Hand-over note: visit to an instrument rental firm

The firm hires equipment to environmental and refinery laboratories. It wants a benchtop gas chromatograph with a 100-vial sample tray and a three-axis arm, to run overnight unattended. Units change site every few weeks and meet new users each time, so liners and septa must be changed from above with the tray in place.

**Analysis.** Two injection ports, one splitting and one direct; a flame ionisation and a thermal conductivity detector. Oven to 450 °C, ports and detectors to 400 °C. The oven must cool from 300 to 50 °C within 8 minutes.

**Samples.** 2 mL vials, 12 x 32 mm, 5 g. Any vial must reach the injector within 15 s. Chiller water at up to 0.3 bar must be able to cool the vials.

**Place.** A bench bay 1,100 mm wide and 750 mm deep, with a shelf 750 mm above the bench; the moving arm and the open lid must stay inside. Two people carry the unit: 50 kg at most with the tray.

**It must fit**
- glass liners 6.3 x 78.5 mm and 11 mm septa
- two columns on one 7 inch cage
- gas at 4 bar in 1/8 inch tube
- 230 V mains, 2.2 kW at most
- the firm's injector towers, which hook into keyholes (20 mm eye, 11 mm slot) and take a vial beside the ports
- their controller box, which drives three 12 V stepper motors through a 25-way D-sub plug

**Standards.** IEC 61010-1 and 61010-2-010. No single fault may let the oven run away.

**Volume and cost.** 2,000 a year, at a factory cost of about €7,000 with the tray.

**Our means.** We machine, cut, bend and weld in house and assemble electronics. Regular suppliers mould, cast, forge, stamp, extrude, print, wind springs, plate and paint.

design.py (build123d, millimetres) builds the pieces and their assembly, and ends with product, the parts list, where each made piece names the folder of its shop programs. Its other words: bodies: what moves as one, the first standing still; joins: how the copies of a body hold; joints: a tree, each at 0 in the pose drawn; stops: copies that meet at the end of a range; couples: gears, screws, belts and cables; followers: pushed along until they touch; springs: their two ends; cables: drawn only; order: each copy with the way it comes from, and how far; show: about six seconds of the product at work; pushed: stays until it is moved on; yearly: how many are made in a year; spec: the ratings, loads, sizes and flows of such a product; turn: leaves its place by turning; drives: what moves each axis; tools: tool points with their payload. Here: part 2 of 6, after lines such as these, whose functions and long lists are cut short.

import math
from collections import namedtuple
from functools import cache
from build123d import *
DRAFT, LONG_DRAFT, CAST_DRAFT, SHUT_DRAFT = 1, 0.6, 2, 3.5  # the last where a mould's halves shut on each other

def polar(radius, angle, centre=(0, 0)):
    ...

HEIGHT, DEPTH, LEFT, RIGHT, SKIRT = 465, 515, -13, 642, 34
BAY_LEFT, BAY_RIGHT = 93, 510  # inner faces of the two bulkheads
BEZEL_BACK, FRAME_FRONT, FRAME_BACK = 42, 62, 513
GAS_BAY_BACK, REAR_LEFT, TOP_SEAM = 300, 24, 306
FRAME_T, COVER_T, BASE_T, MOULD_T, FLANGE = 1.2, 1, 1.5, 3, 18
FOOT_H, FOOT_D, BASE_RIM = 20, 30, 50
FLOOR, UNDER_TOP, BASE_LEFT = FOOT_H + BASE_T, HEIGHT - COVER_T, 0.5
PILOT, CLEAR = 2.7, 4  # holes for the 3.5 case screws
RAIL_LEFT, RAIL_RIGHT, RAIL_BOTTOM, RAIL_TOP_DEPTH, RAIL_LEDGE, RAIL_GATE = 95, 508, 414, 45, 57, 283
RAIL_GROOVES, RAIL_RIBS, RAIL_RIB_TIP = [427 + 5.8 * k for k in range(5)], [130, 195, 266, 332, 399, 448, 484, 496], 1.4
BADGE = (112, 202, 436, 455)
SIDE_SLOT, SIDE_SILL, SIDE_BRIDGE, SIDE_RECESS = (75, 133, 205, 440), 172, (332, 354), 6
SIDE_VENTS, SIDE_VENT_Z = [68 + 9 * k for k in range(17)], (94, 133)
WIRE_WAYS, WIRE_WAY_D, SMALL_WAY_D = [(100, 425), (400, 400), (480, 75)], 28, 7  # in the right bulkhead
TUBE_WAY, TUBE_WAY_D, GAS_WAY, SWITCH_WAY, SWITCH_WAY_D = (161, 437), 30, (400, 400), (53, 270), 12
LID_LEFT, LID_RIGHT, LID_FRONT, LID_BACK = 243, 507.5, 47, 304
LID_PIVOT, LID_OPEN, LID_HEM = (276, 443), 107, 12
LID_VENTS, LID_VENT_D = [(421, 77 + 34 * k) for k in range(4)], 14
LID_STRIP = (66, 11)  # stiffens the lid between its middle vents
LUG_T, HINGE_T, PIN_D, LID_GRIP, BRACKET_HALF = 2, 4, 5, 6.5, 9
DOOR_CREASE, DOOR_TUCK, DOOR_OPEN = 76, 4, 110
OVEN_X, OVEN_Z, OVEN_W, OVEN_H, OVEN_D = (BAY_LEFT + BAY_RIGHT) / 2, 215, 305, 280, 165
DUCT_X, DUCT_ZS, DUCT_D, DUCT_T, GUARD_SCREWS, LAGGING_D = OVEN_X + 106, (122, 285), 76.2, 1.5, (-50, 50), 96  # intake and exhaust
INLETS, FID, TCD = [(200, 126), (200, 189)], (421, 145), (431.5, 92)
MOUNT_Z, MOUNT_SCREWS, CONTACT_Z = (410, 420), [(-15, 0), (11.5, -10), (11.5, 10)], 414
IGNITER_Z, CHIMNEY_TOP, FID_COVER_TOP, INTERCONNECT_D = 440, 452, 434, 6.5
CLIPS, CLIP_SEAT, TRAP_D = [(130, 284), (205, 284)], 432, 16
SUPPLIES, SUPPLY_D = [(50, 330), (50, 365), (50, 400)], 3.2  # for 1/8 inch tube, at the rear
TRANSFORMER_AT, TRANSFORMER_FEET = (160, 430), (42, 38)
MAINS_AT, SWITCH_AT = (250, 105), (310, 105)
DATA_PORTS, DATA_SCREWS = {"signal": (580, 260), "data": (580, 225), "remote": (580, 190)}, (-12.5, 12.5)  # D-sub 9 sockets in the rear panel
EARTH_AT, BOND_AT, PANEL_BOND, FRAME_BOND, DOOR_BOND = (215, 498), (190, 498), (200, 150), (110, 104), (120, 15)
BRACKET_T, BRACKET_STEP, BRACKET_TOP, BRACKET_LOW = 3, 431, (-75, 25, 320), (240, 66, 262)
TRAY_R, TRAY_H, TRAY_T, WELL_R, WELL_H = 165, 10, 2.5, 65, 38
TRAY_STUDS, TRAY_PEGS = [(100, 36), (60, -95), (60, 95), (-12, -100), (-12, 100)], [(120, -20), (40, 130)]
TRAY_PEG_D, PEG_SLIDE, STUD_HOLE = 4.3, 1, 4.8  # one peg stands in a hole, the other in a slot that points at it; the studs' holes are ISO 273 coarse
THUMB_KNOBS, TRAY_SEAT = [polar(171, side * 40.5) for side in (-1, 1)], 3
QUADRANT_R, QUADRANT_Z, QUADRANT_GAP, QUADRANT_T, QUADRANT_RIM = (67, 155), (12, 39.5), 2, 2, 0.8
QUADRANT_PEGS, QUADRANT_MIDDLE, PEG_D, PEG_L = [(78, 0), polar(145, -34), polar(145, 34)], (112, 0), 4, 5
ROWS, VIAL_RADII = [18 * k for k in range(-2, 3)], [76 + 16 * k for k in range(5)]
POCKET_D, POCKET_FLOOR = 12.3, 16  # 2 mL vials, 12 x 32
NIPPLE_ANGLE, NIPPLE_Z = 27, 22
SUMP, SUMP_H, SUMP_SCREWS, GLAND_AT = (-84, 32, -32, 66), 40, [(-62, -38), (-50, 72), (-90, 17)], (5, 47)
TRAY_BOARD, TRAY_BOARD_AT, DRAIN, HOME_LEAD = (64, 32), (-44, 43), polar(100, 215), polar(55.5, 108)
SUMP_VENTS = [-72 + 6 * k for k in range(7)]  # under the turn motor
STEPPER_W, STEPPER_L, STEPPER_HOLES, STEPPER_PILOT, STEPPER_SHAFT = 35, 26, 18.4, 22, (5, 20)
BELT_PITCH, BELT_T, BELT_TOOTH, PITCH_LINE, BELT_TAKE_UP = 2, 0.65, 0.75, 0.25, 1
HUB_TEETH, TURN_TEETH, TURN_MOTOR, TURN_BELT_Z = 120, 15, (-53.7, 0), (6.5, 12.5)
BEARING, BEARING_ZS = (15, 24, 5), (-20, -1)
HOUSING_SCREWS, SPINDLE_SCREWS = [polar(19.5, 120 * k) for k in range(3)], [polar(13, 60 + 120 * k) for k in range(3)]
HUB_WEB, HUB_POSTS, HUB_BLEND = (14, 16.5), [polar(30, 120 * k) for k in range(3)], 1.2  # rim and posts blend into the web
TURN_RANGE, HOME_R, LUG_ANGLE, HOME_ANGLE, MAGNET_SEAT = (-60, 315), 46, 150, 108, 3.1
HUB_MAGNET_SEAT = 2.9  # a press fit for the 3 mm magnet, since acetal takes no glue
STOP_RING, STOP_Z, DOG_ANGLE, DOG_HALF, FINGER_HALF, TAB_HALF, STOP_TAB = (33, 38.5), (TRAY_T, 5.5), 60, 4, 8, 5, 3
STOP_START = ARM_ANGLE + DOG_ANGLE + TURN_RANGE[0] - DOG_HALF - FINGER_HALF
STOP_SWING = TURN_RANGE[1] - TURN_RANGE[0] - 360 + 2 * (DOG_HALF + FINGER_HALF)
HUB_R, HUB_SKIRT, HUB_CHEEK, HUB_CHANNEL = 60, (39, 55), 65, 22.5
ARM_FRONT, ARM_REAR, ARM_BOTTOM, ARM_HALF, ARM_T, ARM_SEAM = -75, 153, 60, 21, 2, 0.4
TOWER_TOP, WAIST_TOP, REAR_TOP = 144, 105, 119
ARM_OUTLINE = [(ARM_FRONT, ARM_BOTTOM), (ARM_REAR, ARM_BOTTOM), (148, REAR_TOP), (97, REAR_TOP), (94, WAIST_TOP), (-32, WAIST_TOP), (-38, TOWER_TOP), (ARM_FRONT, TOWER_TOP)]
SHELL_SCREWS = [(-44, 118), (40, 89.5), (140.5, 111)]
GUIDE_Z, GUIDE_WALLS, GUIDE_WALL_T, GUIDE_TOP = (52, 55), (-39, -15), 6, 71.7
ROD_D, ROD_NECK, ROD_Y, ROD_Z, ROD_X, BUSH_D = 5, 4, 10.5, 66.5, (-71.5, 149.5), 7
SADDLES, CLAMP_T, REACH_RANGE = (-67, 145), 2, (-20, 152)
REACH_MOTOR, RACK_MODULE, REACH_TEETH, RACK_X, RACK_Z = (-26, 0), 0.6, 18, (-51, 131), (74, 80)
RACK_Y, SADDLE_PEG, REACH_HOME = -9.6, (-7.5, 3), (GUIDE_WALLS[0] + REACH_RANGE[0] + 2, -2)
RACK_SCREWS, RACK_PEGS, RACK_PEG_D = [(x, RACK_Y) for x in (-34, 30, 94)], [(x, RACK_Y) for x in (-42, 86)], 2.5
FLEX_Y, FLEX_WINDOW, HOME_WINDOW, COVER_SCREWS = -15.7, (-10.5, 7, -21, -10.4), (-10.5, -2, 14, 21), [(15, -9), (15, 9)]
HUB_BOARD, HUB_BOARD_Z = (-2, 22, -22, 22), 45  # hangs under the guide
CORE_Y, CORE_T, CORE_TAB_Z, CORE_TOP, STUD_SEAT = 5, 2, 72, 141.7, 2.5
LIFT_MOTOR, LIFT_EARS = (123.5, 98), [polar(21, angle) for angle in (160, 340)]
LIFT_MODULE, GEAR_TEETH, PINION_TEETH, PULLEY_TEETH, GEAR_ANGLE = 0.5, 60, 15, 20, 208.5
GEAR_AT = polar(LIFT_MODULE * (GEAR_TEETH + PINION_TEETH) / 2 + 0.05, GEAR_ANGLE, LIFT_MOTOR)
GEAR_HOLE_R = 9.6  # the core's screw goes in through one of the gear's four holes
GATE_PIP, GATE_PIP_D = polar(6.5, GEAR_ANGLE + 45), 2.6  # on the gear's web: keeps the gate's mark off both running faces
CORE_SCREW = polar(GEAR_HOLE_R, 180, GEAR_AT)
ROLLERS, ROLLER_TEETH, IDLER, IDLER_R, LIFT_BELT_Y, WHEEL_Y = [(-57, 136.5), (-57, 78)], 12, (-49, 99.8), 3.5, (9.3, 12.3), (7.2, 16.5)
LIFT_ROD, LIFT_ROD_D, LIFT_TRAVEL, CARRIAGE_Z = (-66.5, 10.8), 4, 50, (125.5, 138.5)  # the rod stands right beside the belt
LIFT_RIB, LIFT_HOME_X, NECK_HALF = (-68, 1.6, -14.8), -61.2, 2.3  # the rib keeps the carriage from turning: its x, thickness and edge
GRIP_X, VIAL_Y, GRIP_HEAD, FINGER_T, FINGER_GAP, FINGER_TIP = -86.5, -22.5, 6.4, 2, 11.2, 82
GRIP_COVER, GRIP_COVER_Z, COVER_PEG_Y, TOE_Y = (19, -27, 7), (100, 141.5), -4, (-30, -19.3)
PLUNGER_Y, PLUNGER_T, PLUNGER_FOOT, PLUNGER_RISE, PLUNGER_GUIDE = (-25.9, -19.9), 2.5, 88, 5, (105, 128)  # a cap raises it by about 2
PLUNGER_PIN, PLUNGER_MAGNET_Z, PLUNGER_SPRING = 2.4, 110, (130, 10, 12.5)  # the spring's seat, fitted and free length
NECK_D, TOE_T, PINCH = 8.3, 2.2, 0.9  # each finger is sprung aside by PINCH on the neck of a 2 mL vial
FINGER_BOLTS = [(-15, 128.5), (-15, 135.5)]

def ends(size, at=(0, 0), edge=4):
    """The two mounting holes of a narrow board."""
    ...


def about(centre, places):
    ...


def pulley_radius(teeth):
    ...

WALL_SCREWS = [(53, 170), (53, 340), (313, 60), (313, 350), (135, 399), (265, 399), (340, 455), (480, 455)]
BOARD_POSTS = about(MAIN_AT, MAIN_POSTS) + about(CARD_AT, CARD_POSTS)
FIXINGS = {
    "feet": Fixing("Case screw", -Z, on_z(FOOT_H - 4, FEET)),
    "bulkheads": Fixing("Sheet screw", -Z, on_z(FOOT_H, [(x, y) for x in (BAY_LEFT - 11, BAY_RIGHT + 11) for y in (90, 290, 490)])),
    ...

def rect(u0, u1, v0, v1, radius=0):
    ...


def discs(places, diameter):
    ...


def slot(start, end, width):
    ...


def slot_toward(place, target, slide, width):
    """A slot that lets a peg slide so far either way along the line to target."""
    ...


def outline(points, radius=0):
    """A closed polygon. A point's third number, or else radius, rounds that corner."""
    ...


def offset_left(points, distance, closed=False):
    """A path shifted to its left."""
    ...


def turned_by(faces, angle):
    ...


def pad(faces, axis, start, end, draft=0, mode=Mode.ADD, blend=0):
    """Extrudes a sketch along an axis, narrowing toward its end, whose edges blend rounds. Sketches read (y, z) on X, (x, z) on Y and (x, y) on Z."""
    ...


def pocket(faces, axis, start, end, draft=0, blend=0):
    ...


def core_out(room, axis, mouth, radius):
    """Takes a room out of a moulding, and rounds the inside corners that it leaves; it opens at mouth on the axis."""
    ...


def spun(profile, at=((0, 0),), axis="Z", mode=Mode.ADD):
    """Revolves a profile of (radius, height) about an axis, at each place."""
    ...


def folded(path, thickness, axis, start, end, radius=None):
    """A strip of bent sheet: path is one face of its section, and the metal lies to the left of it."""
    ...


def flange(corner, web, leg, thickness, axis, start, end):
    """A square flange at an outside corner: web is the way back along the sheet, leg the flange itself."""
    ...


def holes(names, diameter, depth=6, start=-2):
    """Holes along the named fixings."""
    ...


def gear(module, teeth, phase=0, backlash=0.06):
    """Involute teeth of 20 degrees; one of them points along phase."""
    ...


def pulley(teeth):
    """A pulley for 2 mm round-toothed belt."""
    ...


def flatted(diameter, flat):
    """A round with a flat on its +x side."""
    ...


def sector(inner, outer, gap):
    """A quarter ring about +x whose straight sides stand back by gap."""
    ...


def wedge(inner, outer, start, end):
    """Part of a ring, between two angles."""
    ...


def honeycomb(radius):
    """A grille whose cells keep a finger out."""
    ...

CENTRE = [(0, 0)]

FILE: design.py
def make_tray_base():
    under, ring, r = TRAY_H - TRAY_T, WELL_R - TRAY_T, TRAY_T / 2
    with BuildPart() as part:
        spun([(15.2, 0), (WELL_R - 0.2, 0), (WELL_R, under, r), (TRAY_R - TRAY_T - 0.2, under, r), (TRAY_R - TRAY_T, 0), (TRAY_R, 0), (TRAY_R - 0.2, TRAY_H, 1.5),
              (WELL_R + 0.3, TRAY_H, r), (WELL_R, WELL_H), (ring + 0.4, WELL_H), (ring, TRAY_T, r), (15.2, TRAY_T)])
        pad([face for k in range(8) for face in turned_by(rect(WELL_R - 1, TRAY_R - 1, -0.9, 0.9), 25 + 45 * k)], "Z", under + 0.5, 0, DRAFT)  # ribs
        pad([face for k in range(4) for face in turned_by(rect(WELL_R - 1, QUADRANT_R[1], -1.2, 1.2), 45 + 90 * k)], "Z", TRAY_H - 0.5, TRAY_H + 4, DRAFT)  # guides
        pad([face for k in range(4) for face in turned_by(rect(QUADRANT_R[1] + 4.2, QUADRANT_R[1] + 6.4, -7, 7), 90 * k)], "Z", TRAY_H - 0.5, TRAY_H + 2.5, DRAFT)  # tabs
        pocket([face for k in range(4) for peg in QUADRANT_PEGS for face in turned_by(slot_toward(peg, QUADRANT_MIDDLE, 1.5, PEG_D + 0.2), 90 * k)], "Z", TRAY_H, under, DRAFT)
        pocket([face for k in range(8) for face in wedge(TRAY_R - 5.5, TRAY_R - 4, 45 * k + 18, 45 * k + 21)], "Z", TRAY_H, TRAY_H - 0.8)  # slots in the rim
        pad([face for x, y in THUMB_KNOBS for face in slot((x * 0.985, y * 0.985), (x, y), 11)], "Z", 0, TRAY_SEAT)
        pocket(discs(THUMB_KNOBS, STUD_HOLE), "Z", 0, TRAY_SEAT)
        pad(discs(TRAY_STUDS, 16) + discs(SUMP_SCREWS, 6.5), "Z", under + 0.5, 0, DRAFT)
        pocket(discs(TRAY_STUDS, 11.5), "Z", TRAY_H, TRAY_SEAT, DRAFT)
        pad(discs(TRAY_PEGS, TRAY_PEG_D), "Z", under + 0.5, -2.5, DRAFT)
        pad(wedge(STOP_RING[1] + 0.25, STOP_RING[1] + 2.5, STOP_START + STOP_SWING + TAB_HALF, STOP_START - TAB_HALF + 360), "Z", *STOP_Z)  # guides the stop ring
        seat = lambda u, v: turned_by(rect(HOME_R - u, HOME_R + u, -v, v, 0.2), HOME_ANGLE)  # of the home sensor
        pad(seat(3.2, 3.6), "Z", TRAY_T - 0.5, HUB_WEB[0] - 1.6, DRAFT)
        pocket(seat(1.58, 2.08), "Z", HUB_WEB[0] - 1.6, HUB_WEB[0] - 3, DRAFT)
        pocket(seat(1.5, 1.9), "Z", 0, HUB_WEB[0] - 5, DRAFT)
        slid = lambda y, width: slot((TURN_MOTOR[0] - BELT_TAKE_UP, y), (TURN_MOTOR[0] + BELT_TAKE_UP, y), width)  # the motor slides to tighten the belt
        pocket(slid(0, STEPPER_PILOT + 0.3), "Z", 0, 2.1)
        pocket(slid(0, 14) + slid(-STEPPER_HOLES, 3.4) + slid(STEPPER_HOLES, 3.4) + discs([HOME_LEAD], 10), "Z", 0, TRAY_T)
        pocket(discs([DRAIN], 12), "Z", under, TRAY_H, DRAFT)  # also lets a driver up to the arm's two clamp screws
        pocket(discs(TRAY_STUDS, STUD_HOLE), "Z", 0, TRAY_SEAT)
        holes("housing", 3.4, TRAY_T, 0)
        holes("sump", 2.3, TRAY_T + 8.2, 0)
    return part.part


def make_sump():
    with BuildPart() as part:
        pad(rect(*SUMP, 14), "Z", 0, -SUMP_H, DRAFT, blend=1.5 * TRAY_T)
        pad([face for x, y in SUMP_SCREWS for face in slot((x, y), (max(x, SUMP[0]), min(max(y, SUMP[2]), SUMP[3])), 10)], "Z", 0, -TRAY_T)
        pocket(rect(SUMP[0] + TRAY_T, SUMP[1] - TRAY_T, SUMP[2] + TRAY_T, SUMP[3] - TRAY_T, 14 - TRAY_T), "Z", 0, TRAY_T - SUMP_H, DRAFT, blend=TRAY_T / 2)
        pad(discs(ends(TRAY_BOARD, TRAY_BOARD_AT), 6.5), "Z", 2 - SUMP_H, 11 - SUMP_H, DRAFT)
        pocket(discs([GLAND_AT], 16.3), "Z", -SUMP_H, TRAY_T - SUMP_H)
        pocket([face for x in SUMP_VENTS for face in slot((x, -18), (x, 18), 3.2)], "Z", -SUMP_H, TRAY_T - SUMP_H, DRAFT)
        holes("sump", 3.3, TRAY_T, 0)
        holes("tray board", 2.3, 10.5, 0)
    return part.part


def vial_places():
    return [polar(r, angle) for angle in ROWS for r in VIAL_RADII]


def make_quadrant():
    (inner, outer), (bottom, top), t, r = QUADRANT_R, QUADRANT_Z, QUADRANT_T, POCKET_D / 2
    field, under = top - QUADRANT_RIM, POCKET_FLOOR - t
    with BuildPart() as part:
        pad(sector(inner, outer, QUADRANT_GAP), "Z", bottom, top, LONG_DRAFT)
        pocket(sector(inner + 1.5, outer - t - 0.3, QUADRANT_GAP + t), "Z", top, field, CAST_DRAFT)
        pocket(sector(inner + t, outer - t, QUADRANT_GAP + t), "Z", bottom, field - t, LONG_DRAFT)
        foot = [(2.2, under), (2.3, bottom), (4, bottom), (4.1, under)]  # welded to the floor, which it ties against the water's pressure
        spun([(0, under), *foot, (r + t + 0.1, under), (r + t + 0.35, field - 1), (0, field - 1)], vial_places())
        spun([(0, POCKET_FLOOR), (r, POCKET_FLOOR), (r + 0.25, field - 1), (r + 1.1, field), (0, field)], vial_places(), mode=Mode.SUBTRACT)
        add([Solid.make_cylinder(2.5, 5, Plane((*polar(outer + 1, a), NIPPLE_Z), z_dir=(*polar(-1, a), 0))) for a in (-NIPPLE_ANGLE, NIPPLE_ANGLE)], mode=Mode.SUBTRACT)
    return part.part


def make_quadrant_floor():
    """Closes the quadrant, so that cooling water can run round the vials at up to 0.3 bar."""
    (inner, outer), r, tip = QUADRANT_R, PEG_D / 2, TRAY_H - PEG_L
    with BuildPart() as part:
        pad(sector(inner, outer + 2.8, QUADRANT_GAP), "Z", TRAY_H, QUADRANT_Z[0], DRAFT)
        pad(sector(outer + 0.2, outer + 2.6, QUADRANT_GAP + 0.2), "Z", QUADRANT_Z[0], TRAY_H + 8, DRAFT)
        pad(rect(outer + 0.4, outer + 3.6, -7, 7, 0.5), "Z", TRAY_H, TRAY_H + 10, DRAFT)  # finger tab
        pocket(rect(outer - 1, outer + 1.2, -4, 4, 0.5), "Z", TRAY_H + 10, QUADRANT_Z[0], DRAFT)  # clears the mark of the quadrant's gate
        spun([(0, tip), (r - 0.9, tip), (r - 0.06, tip + 1.8), (r, TRAY_H), (0, TRAY_H)], QUADRANT_PEGS)
    return part.part


def make_nipple():
    with BuildPart() as part:
        spun([(1.4, -3), (2.3, -3), (2.45, 0), (3.4, 0), (3.2, 12), (2.7, 13), (1.6, 13)])
    return part.part


def make_bearing_housing():
    seat, (low, high), width = BEARING[1] / 2 - 0.005, BEARING_ZS, BEARING[2]
    with BuildPart() as part:
        spun([(seat + 0.4, low), (14.5, low), (15, low + 0.5), (15, -4), (23, -4), (23, 0), (15, 0), (15, high + width - 0.5), (14.5, high + width), (seat + 0.4, high + width),
              (seat, high + width - 0.4), (seat, high), (10.5, high), (10.5, low + width), (seat, low + width), (seat, low + 0.4)])
        pocket(discs(HOUSING_SCREWS, 3), "Z", -4, 0)
    return part.part


def make_spindle():  # hollow for the arm's leads
    r, shoulder, end, top = BEARING[0] / 2, BEARING_ZS[1] + BEARING[2], BEARING_ZS[0] - 7, HUB_WEB[0]
    with BuildPart() as part:
        spun([(5, end), (r - 0.7, end), (r, end + 0.7), (r, BEARING_ZS[0] + 0.3), (r + 0.005, BEARING_ZS[0] + 0.6), (r + 0.005, shoulder), (9, shoulder), (9, top - 4), (17, top - 4), (17, top), (8, top), (8, top + 2), (7.5, top + 2.5), (5, top + 2.5)])
        pocket(discs(SPINDLE_SCREWS, 3), "Z", top - 4, top)
    return part.part


def make_bearing_spacer():  # lets the lock nut be drawn tight without loading the balls
    bore, length = BEARING[0] / 2 + 0.05, BEARING_ZS[1] - BEARING_ZS[0] - BEARING[2]
    with BuildPart() as part:
        spun([(bore, 0), (8.9, 0), (8.9, length), (bore, length)])
    return part.part


def make_stop_ring():
    inner, outer = STOP_RING
    with BuildPart() as part:
        pad(discs(CENTRE, 2 * outer), "Z", *STOP_Z)
        pocket(discs(CENTRE, 2 * inner), "Z", *STOP_Z)
        pad(wedge(26, inner + 1, -FINGER_HALF, FINGER_HALF) + wedge(outer - 1, outer + STOP_TAB, -TAB_HALF, TAB_HALF), "Z", *STOP_Z)
    return part.part


def make_hub():
    under, top = HUB_WEB
    with BuildPart() as part:
        pad(discs(CENTRE, 80) + turned_by(slot((36, 0), (HOME_R, 0), 6), LUG_ANGLE), "Z", under, top)
        pad(pulley(HUB_TEETH), "Z", under, under - 8)
        pocket(discs(CENTRE, 70), "Z", under - 8, under, DRAFT, blend=HUB_BLEND)
        pad(wedge(31, 35.6, DOG_ANGLE - 2, DOG_ANGLE + 2), "Z", under, under - 8, LONG_DRAFT)
        pad(wedge(26.5, STOP_RING[0] - 0.7, DOG_ANGLE - DOG_HALF, DOG_ANGLE + DOG_HALF), "Z", under, STOP_Z[0] + 0.6, LONG_DRAFT)
        pad(discs(HUB_POSTS, 9), "Z", top, GUIDE_Z[0], DRAFT)
        fillet([edge for wire in part.faces().filter_by(Plane.XY).group_by(Axis.Z)[-2][0].inner_wires() for edge in wire.edges()], HUB_BLEND)
        pocket(discs(HUB_POSTS, 5.2), "Z", under, GUIDE_Z[0] - 10.5, DRAFT)
        pocket(discs(CENTRE, 16.1) + discs([polar(HOME_R, LUG_ANGLE)], HUB_MAGNET_SEAT), "Z", under, top)
        holes("spindle", 3.4, 2.5, 0)
        holes("guide", 2.3, 11.5, 0)
    return part.part


def make_guide():  # carries the reach motor and the four bushings
    under, top = GUIDE_Z
    with BuildPart() as part:
        pad(outline([(-52, -16), (-20, -36), (37, -12), (37, 12), (-20, 36), (-52, 16)], 6), "Z", under, top, CAST_DRAFT)
        pad([face for x in GUIDE_WALLS for face in rect(x - GUIDE_WALL_T / 2, x + GUIDE_WALL_T / 2, -17, 17, 1.5)], "Z", top, GUIDE_TOP, CAST_DRAFT)
        fillet([edge for wire in part.faces().filter_by(Plane.XY).group_by(Axis.Z)[1][0].inner_wires() for edge in wire.edges()], 0.8)
        pocket(discs([REACH_MOTOR], STEPPER_PILOT + 0.3), "Z", under, under + 2.1, CAST_DRAFT)
        pocket(discs([REACH_MOTOR], 11), "Z", under, top, CAST_DRAFT)
        pad(discs(COVER_SCREWS, 7), "Z", under, HUB_BOARD_Z, CAST_DRAFT)
        pocket(rect(*FLEX_WINDOW, 1.5) + rect(*HOME_WINDOW, 1.5), "Z", top, under, CAST_DRAFT)
        pocket(discs([(-ROD_Y, ROD_Z), (ROD_Y, ROD_Z)], BUSH_D), "X", GUIDE_WALLS[0] - 5, GUIDE_WALLS[1] + 5)
        pocket(rect(GUIDE_WALLS[0] - 4, GUIDE_WALLS[0] + 4, REACH_HOME[1] - 2.2, REACH_HOME[1] + 2.2), "Z", GUIDE_TOP, GUIDE_TOP - 1.6, CAST_DRAFT)  # for the home sensor
        holes(["guide", "reach motor"], 3.4, 3, 0)
        pocket(discs(COVER_SCREWS, 3), "Z", HUB_BOARD_Z, top)
    return part.part


def guide_way():  # through the hub cover's channel, for the guide's ears
    with BuildPart() as part:
        pad(rect(-24, -6, -27, 27, 2), "Z", GUIDE_Z[1] - 1, GUIDE_Z[1] + ARM_T + 0.7, SHUT_DRAFT)
    return part.part


def make_hub_cover():
    bottom, eaves = HUB_SKIRT
    floor, t = GUIDE_Z[1], ARM_T

    def roof(down):
        """The two sloping cheeks and the channel between them."""
        half = [(HUB_R + 2, HUB_SKIRT[0] - 1), (HUB_R + 2, eaves - down), (HUB_CHANNEL + down + 0.2, HUB_CHEEK - down * 1.2, 0 if down else 1), (HUB_CHANNEL + down, floor + t - down, t / 2 + down)]
        return pad(outline(half + [(-p[0], *p[1:]) for p in half[::-1]]), "X", -HUB_R - 2, HUB_R + 2, mode=Mode.PRIVATE)

    with BuildPart() as part:
        pad(discs(CENTRE, 2 * HUB_R), "Z", bottom, HUB_CHEEK, 2)
        add(roof(0), mode=Mode.INTERSECT)
        core_out(pad(discs(CENTRE, 2 * (HUB_R - t)), "Z", bottom, HUB_CHEEK, 2, Mode.PRIVATE) & roof(t), "Z", bottom, t / 2)
        pocket(rect(GUIDE_WALLS[0] - 4, FLEX_WINDOW[1] + 1, -21.7, 21.7, 2) + discs(HUB_POSTS[:1], 7), "Z", floor, floor + t + 1)
        add(guide_way(), mode=Mode.SUBTRACT)
        holes("hub cover", 3.4, t, 0)
    return part.part


# ---- Arm

def arm_ways(side):
    """The hub's guide and the flex run through the first, and the gripper's neck through the second."""
    with BuildPart() as part:
        pad(rect(ARM_FRONT + 2.2, ARM_REAR - 2.6, ARM_BOTTOM - 2, ARM_BOTTOM + 4.8), "Y", 0, side * 18.4, SHUT_DRAFT)
        pad(rect(ARM_FRONT - 2, ARM_FRONT + 4, CARRIAGE_Z[0] - LIFT_TRAVEL - 1, CARRIAGE_Z[1] + 1), "Y", 0, side * (NECK_HALF + 0.6), SHUT_DRAFT)
    return part.part


def arm_half(side):
    """The shell that both halves share; side is -1 toward the operator."""
    inset = lambda less, hollow, round_: [(*q, hollow if p[1] == WAIST_TOP else round_) for p, q in zip(ARM_OUTLINE, offset_left(ARM_OUTLINE, less, closed=True))]
    with BuildPart() as part:
        pad(outline(inset(0, 2, 4)), "Y", side * ARM_SEAM, side * ARM_HALF, DRAFT)
        fillet(part.faces().sort_by(Axis.Y)[0 if side < 0 else -1].edges(), 2.5)
        pad(outline(inset(ARM_SEAM, 2 + ARM_SEAM, 4 - ARM_SEAM)), "Y", side * ARM_SEAM, 0, CAST_DRAFT)  # leaves a groove along the seam
        pocket(outline(inset(ARM_T, 4, 2)), "Y", 0, side * (ARM_HALF - ARM_T), DRAFT, blend=ARM_T / 2)
        add(arm_ways(side), mode=Mode.SUBTRACT)
    return part.part


def make_left_arm_half():
    inside, (rib_x, rib_t, rib_edge) = ARM_T - ARM_HALF, LIFT_RIB
    with BuildPart() as part:
        add(arm_half(-1))
        spun([(0, -ARM_HALF + 1), (11, -ARM_HALF + 1), (10.9, -ARM_HALF - 2.5, 1), (0, -ARM_HALF - 2.5)], [LIFT_MOTOR], "Y")
        pocket(discs([LIFT_MOTOR], 18), "Y", inside, inside - 2.5, DRAFT)
        pad(discs([*SHELL_SCREWS, CORE_SCREW], 6.4), "Y", inside - 0.5, CORE_Y, LONG_DRAFT)
        pad(rect(rib_x - rib_t / 2, rib_x + rib_t / 2, CARRIAGE_Z[0] - LIFT_TRAVEL - 1, CARRIAGE_Z[1] + 1), "Y", inside - 0.5, rib_edge, LONG_DRAFT)
        pocket(discs([*SHELL_SCREWS, CORE_SCREW], 2.4), "Y", CORE_Y, inside + 2, LONG_DRAFT)
    return part.part


def make_right_arm_half():
    seat = CORE_Y + CORE_T
    with BuildPart() as part:
        add(arm_half(1))
        pad(discs(SHELL_SCREWS, 8.8), "Y", ARM_HALF - 1.5, seat, DRAFT)
        pocket(discs(SHELL_SCREWS, 6.3), "Y", ARM_HALF, seat + ARM_T, DRAFT)
        holes("arm shell", 3.2, ARM_T, 0)
    return part.part


def make_arm_core():
    t, back, low, tab = CORE_T, CORE_Y + CORE_T, RACK_Z[1] + 2 * CORE_T, CORE_TAB_Z + 2 * CORE_T
    front_leg, rear_leg, top_leg = (-61, -53), (SADDLES[1] - 5, SADDLES[1] + 4), (-51, -42)
    with BuildPart() as part:
        pad(outline([(front_leg[0], tab), (front_leg[1], tab), (front_leg[1], low, 1), (rear_leg[0], low, 1), (rear_leg[0], tab), (rear_leg[1], tab), (145.5, 115.5, 2), (99.5, 115.5, 2),
                     (96.5, 102, 2), (-35.5, 102, 2), (-38.5, 121), (top_leg[1], CORE_TOP - 2 * t - 2), (top_leg[1], CORE_TOP - 2 * t), (top_leg[0], CORE_TOP - 2 * t), (top_leg[0], 134, 1),
                     (front_leg[1], 134, 1), (front_leg[1], 140.5, 1), (front_leg[0], 140.5, 2)]), "Y", CORE_Y, back)
        flange((back, RACK_Z[1]), (0, 1), (-20, 0), t, "X", -49, 104)
        flange((back, CORE_TAB_Z), (0, 1), (-18, 0), t, "X", *front_leg)
        flange((back, CORE_TAB_Z), (0, 1), (-18, 0), t, "X", *rear_leg)
        flange((back, CORE_TOP), (0, -1), (-18, 0), t, "X", *top_leg)
        ear = lambda x, y: [(-71.5, -11, 2), (x, -11), (x, y), (-62.3, y), (-62.3, LIFT_ROD[1] + 4.5, 2), (-71.5, LIFT_ROD[1] + 4.5, 2)]  # carries an end of the lift rod
        pad(outline(ear(front_leg[0], 2)), "Z", CORE_TAB_Z, CORE_TAB_Z + t)
        pad(outline(ear(top_leg[0], 0)), "Z", CORE_TOP - t, CORE_TOP)
        pocket(discs([LIFT_ROD], LIFT_ROD_D + 0.05), "Z", CORE_TAB_Z, CORE_TOP)
        pocket(discs([(x, SADDLE_PEG[0]) for x in SADDLES], SADDLE_PEG[1]) + discs([REACH_HOME], MAGNET_SEAT), "Z", CORE_TAB_Z, CORE_TAB_Z + t)
        pocket(discs(RACK_PEGS, RACK_PEG_D), "Z", RACK_Z[1], RACK_Z[1] + t)  # these pegs and the saddles' set the rack's mesh
        pocket(discs([*ROLLERS, GEAR_AT], STUD_SEAT) + discs([LIFT_MOTOR], 10.1) + discs([*SHELL_SCREWS, CORE_SCREW], 3.2), "Y", CORE_Y, back)
        pocket(slot(*about(IDLER, [(0, -BELT_TAKE_UP), (0, BELT_TAKE_UP)]), 2.7), "Y", CORE_Y, back)  # the idler slides to tighten the belt
        holes(["motor nuts", "clamp nuts"], 4.2, t, 0)
        holes("rack", 2.6)
        holes("arm posts", 4.2, 0, -t)
    return part.part


def make_slide_rod():
    r, length, shoulder = ROD_NECK / 2, ROD_X[1] - ROD_X[0], SADDLES[0] + 4.05 - ROD_X[0]
    with BuildPart() as part:
        end = [(0, 0), (r - 0.4, 0), (r, 0.4), (r, shoulder), (ROD_D / 2 - 0.15, shoulder), (ROD_D / 2, shoulder + 0.4)]
        spun(end + [(u, length - v) for u, v in end[::-1]])
    return part.part


def make_saddle():  # one seat locates its rod; the open one lets the other follow its bushings and leaves the flex its lane
    top, r, (peg_y, peg_d) = CORE_TAB_Z - ROD_Z, ROD_NECK / 2, SADDLE_PEG
    with BuildPart() as part:
        pad(rect(-4, 4, -12.8, 15, 1.5), "Z", top, -r, DRAFT)
        pocket(slot((ROD_Y, -top), (ROD_Y, -0.04), ROD_NECK) + rect(-15, r + 0.3 - ROD_Y, -top, r - 0.04, 0.5), "X", -5, 5)
        pocket(rect(-2, 2, 3.4, 6.4, 0.8) + rect(-2, 2, -6.4, -3.4, 0.8), "Z", -r, top - 2, DRAFT)
        pocket(discs(CENTRE, 3.4), "Z", -r, top)
        pad(discs([(0, peg_y)], peg_d - 0.03), "Z", top, top + CORE_T - 0.2, LONG_DRAFT, blend=0.4)
    return part.part


def make_rod_clamp():
    with BuildPart() as part:
        pad(rect(-4, 4, -12.9, 12.9, 1.5), "Z", 0, CLAMP_T)
        pocket(discs(CENTRE, 3.4), "Z", 0, CLAMP_T)
    return part.part


def make_rack():
    m, (first, last), (bottom, top), back = RACK_MODULE, RACK_X, RACK_Z, -13
    line, step, slope = -m * REACH_TEETH / 2 - 0.15, math.pi * m, math.tan(math.radians(20))
    gaps = [REACH_MOTOR[0] + step * k for k in range(math.ceil((first + 1 - REACH_MOTOR[0]) / step), math.floor((last - 1 - REACH_MOTOR[0]) / step) + 1)]
    tooth = [(-step / 4 - m * slope, line + m), (-step / 4 + 1.25 * m * slope, line - 1.25 * m), (step / 4 - 1.25 * m * slope, line - 1.25 * m), (step / 4 + m * slope, line + m)]
    with BuildPart() as part:
        pad(outline([(first, back), (last, back), (last, line + m), (first, line + m)]), "Z", top, bottom)
        pocket([face for x in gaps for face in outline([(x + u, v) for u, v in tooth])], "Z", top, bottom)
        posts = [first - 1, *[x for x, y in RACK_SCREWS], last + 1]
        pocket([face for a, b in zip(posts, posts[1:]) for face in slot((a + 4.5, RACK_Y), (b - 4.5, RACK_Y), 3.4)], "Z", bottom, top - 1.8, DRAFT)
        pad(discs(RACK_PEGS[:1], RACK_PEG_D - 0.03) + [face for x, y in RACK_PEGS[1:] for face in rect(x - 0.5, x + 0.5, y - 1.12, y + 1.12)], "Z", top, top + CORE_T - 0.2, LONG_DRAFT, blend=0.3)  # the flat one allows for shrinkage
        pocket(discs(RACK_SCREWS, 1.7), "Z", top, bottom)
    return part.part


def make_reach_pinion():
    shaft_end = GUIDE_Z[0] + STEPPER_SHAFT[1]
    with BuildPart() as part:
        pad(discs(CENTRE, 9), "Z", RACK_Z[0] - 0.3, shaft_end - 8, DRAFT)
        pad(gear(RACK_MODULE, REACH_TEETH, -90), "Z", RACK_Z[0] - 0.3, RACK_Z[1] - 0.5)
        pocket(flatted(STEPPER_SHAFT[0] + 0.05, 0.5), "Z", shaft_end - 8, shaft_end)
        pocket(discs(CENTRE, 4), "Z", RACK_Z[1] - 0.5, shaft_end + 1.5, DRAFT)
    return part.part


def make_lift_gear():  # 60 teeth and the belt's pulley in one
    length = WHEEL_Y[1] - WHEEL_Y[0]
    with BuildPart() as part:
        pad(pulley(PULLEY_TEETH), "Z", 0, length - 4)
        pad(gear(LIFT_MODULE, GEAR_TEETH, 180 / GEAR_TEETH), "Z", length - 4, length)
        spun([(4, length), (4.1, length - 2), (13, length - 2), (13.1, length)], mode=Mode.SUBTRACT)
        pad(discs([GATE_PIP], GATE_PIP_D), "Z", length - 2, length, CAST_DRAFT)
        pocket(discs(CENTRE, 5), "Z", 0, 1.8, DRAFT)
        pocket(discs(CENTRE, 4.15) + discs([polar(GEAR_HOLE_R, GEAR_ANGLE + 90 * k) for k in range(4)], 5.9), "Z", 0, length)
    return part.part


def make_lift_pinion():
    with BuildPart() as part:
        pad(gear(LIFT_MODULE, PINION_TEETH), "Z", 0, 5)
        pocket(flatted(3.05, 0.4), "Z", 0, 5)
    return part.part


def make_roller():
    length = WHEEL_Y[1] - WHEEL_Y[0]
    with BuildPart() as part:
        pad(discs(CENTRE, 5.6), "Z", 1.6, 0, CAST_DRAFT)
        pad(pulley(ROLLER_TEETH), "Z", 1.6, length - 2)
        pad(discs(CENTRE, 9), "Z", length, length - 2, CAST_DRAFT)
        pocket(discs(CENTRE, 5), "Z", length, length - 1.8, DRAFT)
        pocket(discs(CENTRE, 4.2), "Z", 0, length)
    return part.part


def make_idler():  # bears on the belt's back
    length = WHEEL_Y[1] - WHEEL_Y[0]
    with BuildPart() as part:
        spun([(2.05, 0), (IDLER_R, 0), (IDLER_R, length - 2), (IDLER_R + 1, length - 1.7), (IDLER_R + 1, length), (2.05, length)])
    return part.part


def stud(start, radius):
    length = WHEEL_Y[1] + 0.2 - CORE_Y
    with BuildPart() as part:
        spun([(0, start), (radius - 0.25, start), (radius, start + 0.3), (radius, CORE_T), (2, CORE_T), (2, length), (3, length), (3, length + 0.8), (2.7, length + 1.1), (0, length + 1.1)])
    return part.part


def make_wheel_stud():
    return stud(0, STUD_SEAT / 2 + 0.025)


def make_idler_stud():  # M2.5
    return stud(-3, 1.25)


def clip_heights():
    return CORE_TAB_Z + CORE_T + 0.03, CORE_TOP - CORE_T - 0.9


def make_lift_rod():
    r, length = LIFT_ROD_D / 2, CORE_TOP - CORE_TAB_Z
    grooves = [point for z in clip_heights() for point in ((r, z - 0.03), (1.6, z - 0.03), (1.6, z + 0.63), (r, z + 0.63))]
    with BuildPart() as part:
        spun([(0, 0), (r - 0.4, 0), (r, 0.4), *[(u, v - CORE_TAB_Z) for u, v in grooves], (r, length - 0.4), (r - 0.4, length), (0, length)])
    return part.part


def jaw_sizes():
    """Along x: the belt's land, the wall behind its back and the jaw before its teeth; then the jaw's height."""
    land = ROLLERS[0][0] - pulley_radius(ROLLER_TEETH)
    return land, land - BELT_T - 0.1, land + BELT_TOOTH + 0.05, ROLLERS[0][1] - 4.25


def jaw_way():  # the room under the carriage's jaw
    _, belt_out, tips, catch = jaw_sizes()
    with BuildPart() as part:
        pad(rect(belt_out - 0.5, tips + 1.6, 6, 15), "Z", CARRIAGE_Z[0], catch - 1, SHUT_DRAFT)
    return part.part

def make_carriage():
    (bottom, top), (x, y), half, (rib_x, rib_t, rib_edge) = CARRIAGE_Z, LIFT_ROD, GRIP_HEAD / 2, LIFT_RIB
    (land, belt_out, tips, catch), seat, back = jaw_sizes(), LIFT_BELT_Y[0] - 0.2, PLUNGER_Y[1] + 0.2
    with BuildPart() as part:
        pad(outline([(rib_x - 1.7, -12), (rib_x + 1.7, -12), (rib_x + 1.7, 6), (belt_out, 7.3), (belt_out, 13.8), (x, 13.8), (rib_x - 1.7, y), (rib_x - 1.7, NECK_HALF),
                     (GRIP_X - 1.5, NECK_HALF), (GRIP_X - 1.5, -11), (GRIP_X + 1.5, -11), (GRIP_X + 1.5, -NECK_HALF), (rib_x - 1.7, -NECK_HALF)]), "Z", bottom, top, LONG_DRAFT)
        pad(discs([LIFT_ROD], 8) + rect(GRIP_X - 3.2, GRIP_X + 3.2, COVER_PEG_Y - 3.2, -1, 1) + rect(rib_x - 2, LIFT_HOME_X + 2.9, -14.5, -11, 0.8), "Z", bottom, top, LONG_DRAFT)
        pad(rect(rib_x - 2.8, rib_x + 2.8, -17.8, -12, 0.5), "Z", bottom, top, LONG_DRAFT)  # the fork on the shell's rib
        pad(rect(GRIP_X - half, GRIP_X + half, back, -10, 1), "Z", bottom, top, LONG_DRAFT)
        for end in PLUNGER_GUIDE:  # the plunger's channel
            pad(rect(GRIP_X - 2.9, GRIP_X + 2.9, PLUNGER_Y[0], back + 2), "Z", bottom, end, LONG_DRAFT)
        for end in PLUNGER_GUIDE:
            pocket(rect(GRIP_X - PLUNGER_T / 2 - 0.1, GRIP_X + PLUNGER_T / 2 + 0.1, PLUNGER_Y[0] - 1, back - 0.05), "Z", bottom, end, -LONG_DRAFT)
        jaw = [(belt_out - 1, seat - 1.8), (tips + 1, seat - 1.8), (tips + 1, 13.6), (tips, 13.6), (tips, seat), (belt_out - 1, seat)]
        pad(outline(jaw), "Z", catch - 1, catch + 1)  # the belt is pushed in from the side
        pad(rect(land, tips + 0.5, seat - 0.5, 13.6), "Z", catch - 0.4, catch + 0.4)  # and this rib lies between two of its teeth
        add(jaw_way(), mode=Mode.SUBTRACT)
        pocket(rect(rib_x - rib_t / 2 - 0.08, rib_x + rib_t / 2 + 0.08, -19, rib_edge + 0.4), "Z", bottom, top, -LONG_DRAFT)
        pocket(discs([(SADDLES[0], 0)], 7.2), "Z", bottom, bottom + 1.6, DRAFT)  # clears the clamp screw
        pocket(rect(GRIP_X + 3.6, rib_x + 3, -0.85, 0.85), "Z", top, top - 2, DRAFT)  # for the vial sensor's lead
        pocket(slot((GRIP_X, -16.3), (GRIP_X, -13.7), 3.4), "Z", top, bottom, LONG_DRAFT)
        pocket(discs([LIFT_ROD], LIFT_ROD_D + 0.06) + discs([(GRIP_X, COVER_PEG_Y)], 3), "Z", bottom, top)
        pocket(discs([(GRIP_X, COVER_PEG_Y)], 3.8), "Z", bottom, top - 5, DRAFT)
        pocket(slot((LIFT_HOME_X, (bottom + top) / 2), (LIFT_HOME_X, top + 2), MAGNET_SEAT), "Y", -15, -12.4)
        holes("fingers", 2.2, 12)
    return part.part


def finger(side):
    """A springy leg whose toe points sideways and closes on a vial's neck; x is measured from the middle of the gripper."""
    root, leg, toe, (tip, heel) = GRIP_HEAD / 2, FINGER_GAP / 2, FINGER_TIP + TOE_T, TOE_Y
    with BuildPart() as part:
        path = [(root, CARRIAGE_Z[1]), (root, CARRIAGE_Z[0] - 0.5), (leg, CARRIAGE_Z[0] - 7), (leg, FINGER_TIP)]
        pad(outline([(side * u, v) for u, v in path + offset_left(path, FINGER_T)[::-1]]), "Y", -32, -10)
        pad(outline([(tip, FINGER_TIP), (heel, FINGER_TIP), (heel, GRIP_COVER_Z[0], 3), (-11.5, GRIP_COVER_Z[0] + 12), (-11.5, CARRIAGE_Z[1]), (-25, CARRIAGE_Z[1]), (-25, toe + 3), (tip, toe)]),
            "X", -10, 10, mode=Mode.INTERSECT)
        seat = NECK_D / 2 - PINCH + 0.15
        notch = [(leg + 0.5, tip), (leg - 0.4, tip), (seat - 0.65, VIAL_Y - 2.3), (seat, VIAL_Y), (seat - 1, heel), (leg + 0.5, heel)]
        pad(outline([(side * u, v) for u, v in notch]), "Z", FINGER_TIP, toe)
        pocket(discs(FINGER_BOLTS, 2.2), "X", -10, 10)
    return part.part


def make_outer_finger():
    return finger(-1)


def make_inner_finger():
    with BuildPart() as part:
        add(finger(-1))
        mirror(about=Plane.YZ, mode=Mode.REPLACE)
    return part.part


def neck_way():
    """The gripper cover's slot, which fits the top of the carriage's neck and opens out below it."""
    side, bottom, (low, high) = GRIP_COVER[0] / 2, GRIP_COVER_Z[0], CARRIAGE_Z
    mouth = NECK_HALF + 0.05 - (high - low) * math.tan(math.radians(LONG_DRAFT)) + (high - bottom) * math.tan(math.radians(SHUT_DRAFT))
    with BuildPart() as part:
        pad(rect(side - 5, side + 2, -mouth, mouth), "Z", bottom, high, SHUT_DRAFT)
    return part.part


def make_gripper_cover():
    """Glued to the carriage by its peg, and by the slot that fits over the neck."""
    (width, near, far), (bottom, top), t = GRIP_COVER, GRIP_COVER_Z, 1
    with BuildPart() as part:
        pad(rect(-width / 2, width / 2, near - 0.4, far, 2), "Z", bottom, top, LONG_DRAFT)
        pocket(rect(t - width / 2, width / 2 - t, near - 0.4 + t, far - t, 0.9), "Z", bottom, CARRIAGE_Z[1] + 1.5, LONG_DRAFT)
        add(neck_way(), mode=Mode.SUBTRACT)
        pad(discs([(0, COVER_PEG_Y)], 2.9), "Z", top - 1, CARRIAGE_Z[1] - 5)
        pad(discs([(0, VIAL_Y)], 5.6), "Z", top, top + 1.5, CAST_DRAFT)
        pocket(discs([(0, VIAL_Y)], PLUNGER_PIN + 0.3), "Z", top - 2, top + 1.5)
    return part.part


def make_plunger():
    """Rides up on a cap like a ski and presses it flat on the toes, so that the vial hangs upright. Its magnet tells the vial sensor that it has risen."""
    (front, back), (guide_low, guide_top), seat, foot = PLUNGER_Y, PLUNGER_GUIDE, PLUNGER_SPRING[0], PLUNGER_FOOT
    nose = polar(7, 180 - 25, (VIAL_Y - 2.5, foot))
    ski = [(back, foot), (VIAL_Y - 2.5, foot), nose, (nose[0], nose[1] + 1.5), (front + 1, nose[1] + 2.5), (front + 1, guide_low - PLUNGER_RISE), (back, guide_low - PLUNGER_RISE)]
    with BuildPart() as part:
        for side in (-1, 1):
            pad(rect(front, back, guide_low - PLUNGER_RISE - 0.5, seat), "X", 0, side * PLUNGER_T / 2, LONG_DRAFT)
            pad(outline(ski) + rect(front + 0.6, back - 0.2, guide_top, seat), "X", 0, side * 2.1, LONG_DRAFT)  # these two end its travel
        spun([(0, seat - 0.5), (PLUNGER_PIN / 2, seat - 0.5), (PLUNGER_PIN / 2, GRIP_COVER_Z[1] + 1.6), (PLUNGER_PIN / 2 - 0.4, GRIP_COVER_Z[1] + 2), (0, GRIP_COVER_Z[1] + 2)], [(0, VIAL_Y)])
        pocket(discs([(VIAL_Y, PLUNGER_MAGNET_Z)], MAGNET_SEAT), "X", -2, 2)
    return part.part


def make_plunger_spring():  # 0.4 N at rest, 0.8 N on a cap
    with BuildPart() as part:
        spun([(1.7, 0), (2, 0), (2, PLUNGER_SPRING[1]), (1.7, PLUNGER_SPRING[1])])
    return part.part


# ---- Cabinet

def make_base():
    t, right, reach = BASE_T, RIGHT - COVER_T, BASE_RIM - FOOT_H
    with BuildPart() as part:
        pad(outline([(BASE_LEFT + 2 * t, FRAME_FRONT + 2 * t), (right - 2 * t, FRAME_FRONT + 2 * t), (right - 2 * t, FRAME_BACK - 2 * t), (REAR_LEFT + 2, FRAME_BACK - 2 * t),
                     (REAR_LEFT + 2, GAS_BAY_BACK - 5, 2), (BASE_LEFT + 2 * t, GAS_BAY_BACK - 5)]), "Z", FOOT_H, FLOOR)
        flange((BASE_LEFT, FOOT_H), (1, 0), (0, reach + 12), t, "Y", FRAME_FRONT + 6, GAS_BAY_BACK - 8)
        flange((right, FOOT_H), (-1, 0), (0, reach), t, "Y", FRAME_FRONT + 6, FRAME_BACK - 6)
        flange((FRAME_FRONT, FOOT_H), (1, 0), (0, reach), t, "X", BAY_LEFT + 4, BAY_RIGHT - 4)
        flange((FRAME_BACK, FOOT_H), (-1, 0), (0, reach), t, "X", REAR_LEFT + 6, right - 6)
        holes(["feet", "oven sill", "rear panel", "left cover", "right cover"], PILOT)
        holes(["flap bracket studs", "transformer studs", "earth studs"], 4, 0, -t)
        holes("bulkheads", CLEAR)
        holes("power posts", 4.2, 1, -2)
    return part.part


def bulkhead(x, out, screws, pilots):
    """The wall of a bay: x is its inner face, and its four flanges point out into the bay."""
    t = FRAME_T
    with BuildPart() as part:
        pad(rect(BEZEL_BACK + 2 * t, FRAME_BACK - 2 * t, FLOOR + 2 * t, UNDER_TOP - 2 * t), "X", x, x + out * t)
        flange((x, FLOOR), (0, 1), (out * FLANGE, 0), t, "Y", FRAME_FRONT + 6, FRAME_BACK - 8)
        flange((x, UNDER_TOP), (0, -1), (out * FLANGE, 0), t, "Y", FRAME_FRONT + 2, FRAME_BACK - 5)
        flange((x, BEZEL_BACK), (0, 1), (out * FLANGE, 0), t, "Z", SKIRT + 8, UNDER_TOP - 9)
        flange((x, FRAME_BACK), (0, -1), (out * FLANGE, 0), t, "Z", BASE_RIM + 6, UNDER_TOP - 6)
        holes(screws, CLEAR, 3)
        holes(["bulkheads", "rear panel", *pilots], PILOT)
    return part.part


def make_left_bulkhead():
    with BuildPart() as part:
        add(bulkhead(BAY_LEFT, -1, ["left wall", "hinge corner", "rear top left", "gas bezel"], ["left top"]))
        holes("inlet controls", 3.4)
        pocket(discs([TUBE_WAY, GAS_WAY], WIRE_WAY_D) + discs([(CLIPS[0][1], CLIP_SEAT)], SMALL_WAY_D), "X", BAY_LEFT - FRAME_T, BAY_LEFT)
    return part.part


def make_right_bulkhead():
    with BuildPart() as part:
        add(bulkhead(BAY_RIGHT, 1, ["right wall", "rear top right", "keypad bezel"], []))
        pocket(discs(WIRE_WAYS, WIRE_WAY_D) + discs([(FID[1], CONTACT_Z)], INTERCONNECT_D + 0.7) + discs(BOARD_POSTS, 4.2) + discs([LID_PIVOT], 10) + discs([SWITCH_WAY], SWITCH_WAY_D), "X", BAY_RIGHT, BAY_RIGHT + FRAME_T)
    return part.part


def make_rear_panel():
    t, back, bottom, top = COVER_T, FRAME_BACK + COVER_T, FLOOR + 2, UNDER_TOP - 0.5
    with BuildPart() as part:
        folded([(3, GAS_BAY_BACK - 4), (REAR_LEFT + t, GAS_BAY_BACK - 4), (REAR_LEFT + t, FRAME_BACK), (RIGHT - t - 0.5, FRAME_BACK)], t, "Z", bottom, top)
        grilles = [(OVEN_X - 30, OVEN_Z, 11, 70), (OVEN_X, 415, 21, 40), (TRANSFORMER_AT[0], 100, 9, 60), (580, 90, 7, 50), (580, 390, 7, 50)]
        pocket([face for x, z, count, height in grilles for k in range(count) for u in [x + 9 * (k - count // 2)] for face in slot((u, z - height / 2), (u, z + height / 2), 5.5)], "Y", FRAME_BACK, back)
        pocket(rect(MAINS_AT[0] - 16, MAINS_AT[0] + 16, MAINS_AT[1] - 12, MAINS_AT[1] + 12, 1) + discs(SUPPLIES, 10.3), "Y", FRAME_BACK, back)
        pocket(rect(SWITCH_AT[0] - 15, SWITCH_AT[0] + 15, SWITCH_AT[1] - 11, SWITCH_AT[1] + 11, 1), "Y", FRAME_BACK, back)
        pocket([face for x, z in DATA_PORTS.values() for face in rect(x - 9, x + 9, z - 5, z + 5, 2.5)], "Y", FRAME_BACK, back)
        pocket(discs(WALL_SCREWS[6:], 9), "X", REAR_LEFT, REAR_LEFT + t)  # lets a driver through to the rear top's screws
        holes("data ports", 3.2)
        holes("rear panel", CLEAR)
        pocket(discs([(DUCT_X, z) for z in DUCT_ZS], DUCT_D + 12) + discs([PANEL_BOND], 4), "Y", FRAME_BACK, back)
        holes(["right cover top", "duct guards"], PILOT)
    return part.part


def make_duct_guard():  # stainless, since the oven's exhaust would burn the panel's paint
    with BuildPart() as part:
        pad(rect(-56, 56, -48, 48, 4), "Y", 0, COVER_T)
        pocket(honeycomb(DUCT_D / 2 + 2) + discs([(d, 0) for d in GUARD_SCREWS], CLEAR), "Y", 0, COVER_T)
    return part.part


def make_left_top():
    t = COVER_T
    with BuildPart() as part:
        pad(outline([(BASE_LEFT + 2 * t, BEZEL_BACK + 0.5), (BAY_LEFT - BRACKET_T, BEZEL_BACK + 0.5), (BAY_LEFT - BRACKET_T, BRACKET_LOW[2] + 2), (BAY_LEFT - 0.5, BRACKET_LOW[2] + 2),
                     (BAY_LEFT - 0.5, DEPTH), (REAR_LEFT, DEPTH, 2), (REAR_LEFT, GAS_BAY_BACK), (BASE_LEFT + 2 * t, GAS_BAY_BACK)]), "Z", UNDER_TOP, HEIGHT)
        flange((BASE_LEFT, HEIGHT), (1, 0), (0, -24), t, "Y", BEZEL_BACK + 4, GAS_BAY_BACK - 6)
        holes("left top", CLEAR)
        holes("left cover", PILOT)
    return part.part


def make_rear_top():
    with BuildPart() as part:
        folded([(BAY_RIGHT, HEIGHT - FLANGE), (BAY_RIGHT, HEIGHT), (BAY_LEFT, HEIGHT), (BAY_LEFT, HEIGHT - FLANGE)], COVER_T, "Y", TOP_SEAM, FRAME_BACK - 0.5)
        pad(rect(BAY_LEFT + 2 * COVER_T, BAY_RIGHT - 2 * COVER_T, TOP_SEAM, DEPTH), "Z", UNDER_TOP, HEIGHT)
        holes(["rear top left", "rear top right"], PILOT)
    return part.part


def make_right_cover():
    t = COVER_T
    with BuildPart() as part:
        folded([(RIGHT, SKIRT), (RIGHT, HEIGHT), (BAY_RIGHT + 0.5, HEIGHT)], t, "Y", FRAME_FRONT + 0.5, FRAME_BACK)
        flange((FRAME_BACK + 2 * t, HEIGHT), (-1, 0), (0, -FLANGE), t, "X", BAY_RIGHT + 20, RIGHT - 4)
        holes(["right cover", "right cover top"], CLEAR)
    return part.part


def make_left_cover():
    t, face, floor, rim = MOULD_T, LEFT + MOULD_T, LEFT + SIDE_RECESS, LEFT + SIDE_RECESS + MOULD_T
    (front, back, low, high), (bridge_low, bridge_high) = SIDE_SLOT, SIDE_BRIDGE
    notch = lambda more: slot(*[(y, sum(SIDE_BRIDGE) / 2) for y in (front - 2, back + 2)], bridge_high - bridge_low + 2 * more)
    tuck = lambda x: outline([(x, DOOR_CREASE), (x, SKIRT), (x + DOOR_TUCK, SKIRT)])  # in line with the door's crease
    slope = [(LEFT - SIDE_RECESS, 2 * SIDE_SILL - low), (floor, low), (0, low + 0.2), (0, 2 * SIDE_SILL - low)]  # the slot's sill runs out into the face
    sill = lambda behind: pad(outline([(x + behind, z) for x, z in slope]), "Y", 0, DEPTH, mode=Mode.PRIVATE)
    with BuildPart() as part:
        pad(rect(BEZEL_BACK + 0.3, GAS_BAY_BACK, SKIRT, HEIGHT, 3), "X", 0, LEFT, DRAFT)
        fillet(part.faces().sort_by(Axis.X)[0].edges(), 2)
        room = pad(rect(BEZEL_BACK + 0.3 + t, GAS_BAY_BACK - t, SKIRT + t, HEIGHT - t, 2), "X", 0, face, DRAFT, Mode.PRIVATE)
        core_out(room - pad(tuck(face), "Y", 0, DEPTH, mode=Mode.PRIVATE), "X", 0, t / 2)
        add(pad(rect(front - t, back + t, SIDE_SILL - 10, high + t, 3), "X", face - 0.5, rim, DRAFT, Mode.PRIVATE) - sill(t))
        pad(notch(t), "X", face - 0.5, rim, DRAFT)
        pad([f for p in FIXINGS["left cover"].points for f in discs([p[1:]], 13)], "X", face - 0.5, BASE_LEFT, DRAFT)
        pocket(tuck(LEFT), "Y", 0, DEPTH)
        pocket([f for p in FIXINGS["left cover"].points for f in discs([p[1:]], 8)], "X", LEFT, BASE_LEFT - 2.5, DRAFT)
        pocket(notch(0), "X", LEFT, floor, DRAFT)
        pocket(rect(front, back, bridge_high - 4, high, 1.5), "X", LEFT, rim, DRAFT)
        add(pad(rect(front, back, SIDE_SILL - 10, bridge_low + 4, 1.5), "X", LEFT, rim, DRAFT, Mode.PRIVATE) - sill(0), mode=Mode.SUBTRACT)
        pocket([f for y in SIDE_VENTS for f in rect(y - 2.2, y + 2.2, *SIDE_VENT_Z)], "X", LEFT, face, DRAFT)
        holes("left cover", CLEAR, 2.5, 0)
    return part.part


def rail_rebate(left, right):
    """The room behind the rail's roof and its sloping end walls."""
    with BuildPart() as part:
        pad(outline([(RAIL_LEDGE, RAIL_BOTTOM + 5), (RAIL_TOP_DEPTH, HEIGHT - 5), (RAIL_TOP_DEPTH, HEIGHT + 50), (RAIL_LEDGE, HEIGHT + 50)]), "X", left, right)
    return part.part


def make_top_rail():
    t, ledge, roof = MOULD_T, RAIL_BOTTOM + MOULD_T, HEIGHT - MOULD_T
    ribs = [RAIL_LEFT + 1.7, *RAIL_RIBS, RAIL_RIGHT - 1.7]  # the first and the last close the ends
    bays = lambda low, high, radius: [face for left, right in zip(ribs, ribs[1:]) for face in rect(left + RAIL_RIB_TIP / 2, right - RAIL_RIB_TIP / 2, low, high, radius)]
    with BuildPart() as part:
        pad(outline([(0, RAIL_BOTTOM + 0.6, 1.5), (RAIL_LEDGE, RAIL_BOTTOM), (RAIL_LEDGE, roof - 0.1), (RAIL_TOP_DEPTH, roof + 0.04),  # the lid lies on the ribs
                     (RAIL_TOP_DEPTH, HEIGHT), (0, HEIGHT - 0.5, 4)]), "X", RAIL_LEFT, RAIL_RIGHT)
        pad(rect(RAIL_LEFT, RAIL_RIGHT, RAIL_BOTTOM - 5, HEIGHT + 5), "Y", RAIL_LEDGE, -1, LONG_DRAFT, Mode.INTERSECT)
        pocket(bays(ledge - 0.06, roof + 0.3, 1.8), "Y", RAIL_LEDGE, t, LONG_DRAFT, blend=t / 3)
        pocket(bays(roof - t, HEIGHT + t, 0), "Y", RAIL_LEDGE, RAIL_TOP_DEPTH, LONG_DRAFT)
        add([rail_rebate(x - 5, x + 5) for x in (RAIL_LEFT, RAIL_RIGHT)], mode=Mode.SUBTRACT)
        pocket([f for z in RAIL_GROOVES for f in rect(RAIL_LEFT - 1, RAIL_RIGHT + 1, z - 1, z + 1)], "Y", 0, 1.2, 5)
        pad(rect(*BADGE, 1), "Y", 1.5, -0.4, DRAFT)
        holes("rail", CLEAR)
    return part.part


def make_lid_strip():
    with BuildPart() as part:
        pad(rect(*centred(LID_STRIP), 1), "Z", -BASE_T, 0)
    return part.part


def make_lid():
    t = COVER_T
    with BuildPart() as part:
        folded([(LID_BACK, HEIGHT), (LID_FRONT + 1.5 * t, HEIGHT)], t, "X", LID_LEFT + 2 * t, LID_RIGHT - 2 * t)
        hem = [(LID_FRONT + LID_HEM, HEIGHT), (LID_FRONT, HEIGHT, 1.5 * t), (LID_FRONT, HEIGHT - 3 * t, 1.5 * t), (LID_FRONT + LID_HEM, HEIGHT - 3 * t),
               (LID_FRONT + LID_HEM, HEIGHT - 2 * t), (LID_FRONT + t, HEIGHT - 2 * t, t / 2), (LID_FRONT + t, UNDER_TOP, t / 2), (LID_FRONT + LID_HEM, UNDER_TOP)]
        pad(outline(hem), "X", LID_LEFT + 2 * t, LID_RIGHT - 2 * t)
        for x, out, start in ((LID_LEFT, 1, 72), (LID_RIGHT, -1, 96)):
            flange((x, HEIGHT), (out, 0), (0, -16), t, "Y", start, LID_BACK)
            pad(outline([(start, HEIGHT - 10), (start, HEIGHT - 18, 3), (205, HEIGHT - 18), (218, HEIGHT - 30), (LID_BACK, HEIGHT - 30, 4), (LID_BACK, HEIGHT - 10)]), "X", x, x + out * t)
        pocket(discs(LID_VENTS, LID_VENT_D) + slot((LID_RIGHT - 8, 78), (LID_RIGHT + 8, 78), 18), "Z", UNDER_TOP, HEIGHT)
        pocket(discs([LID_PIVOT], PIN_D + 0.4), "X", LID_LEFT, LID_RIGHT)
    return part.part
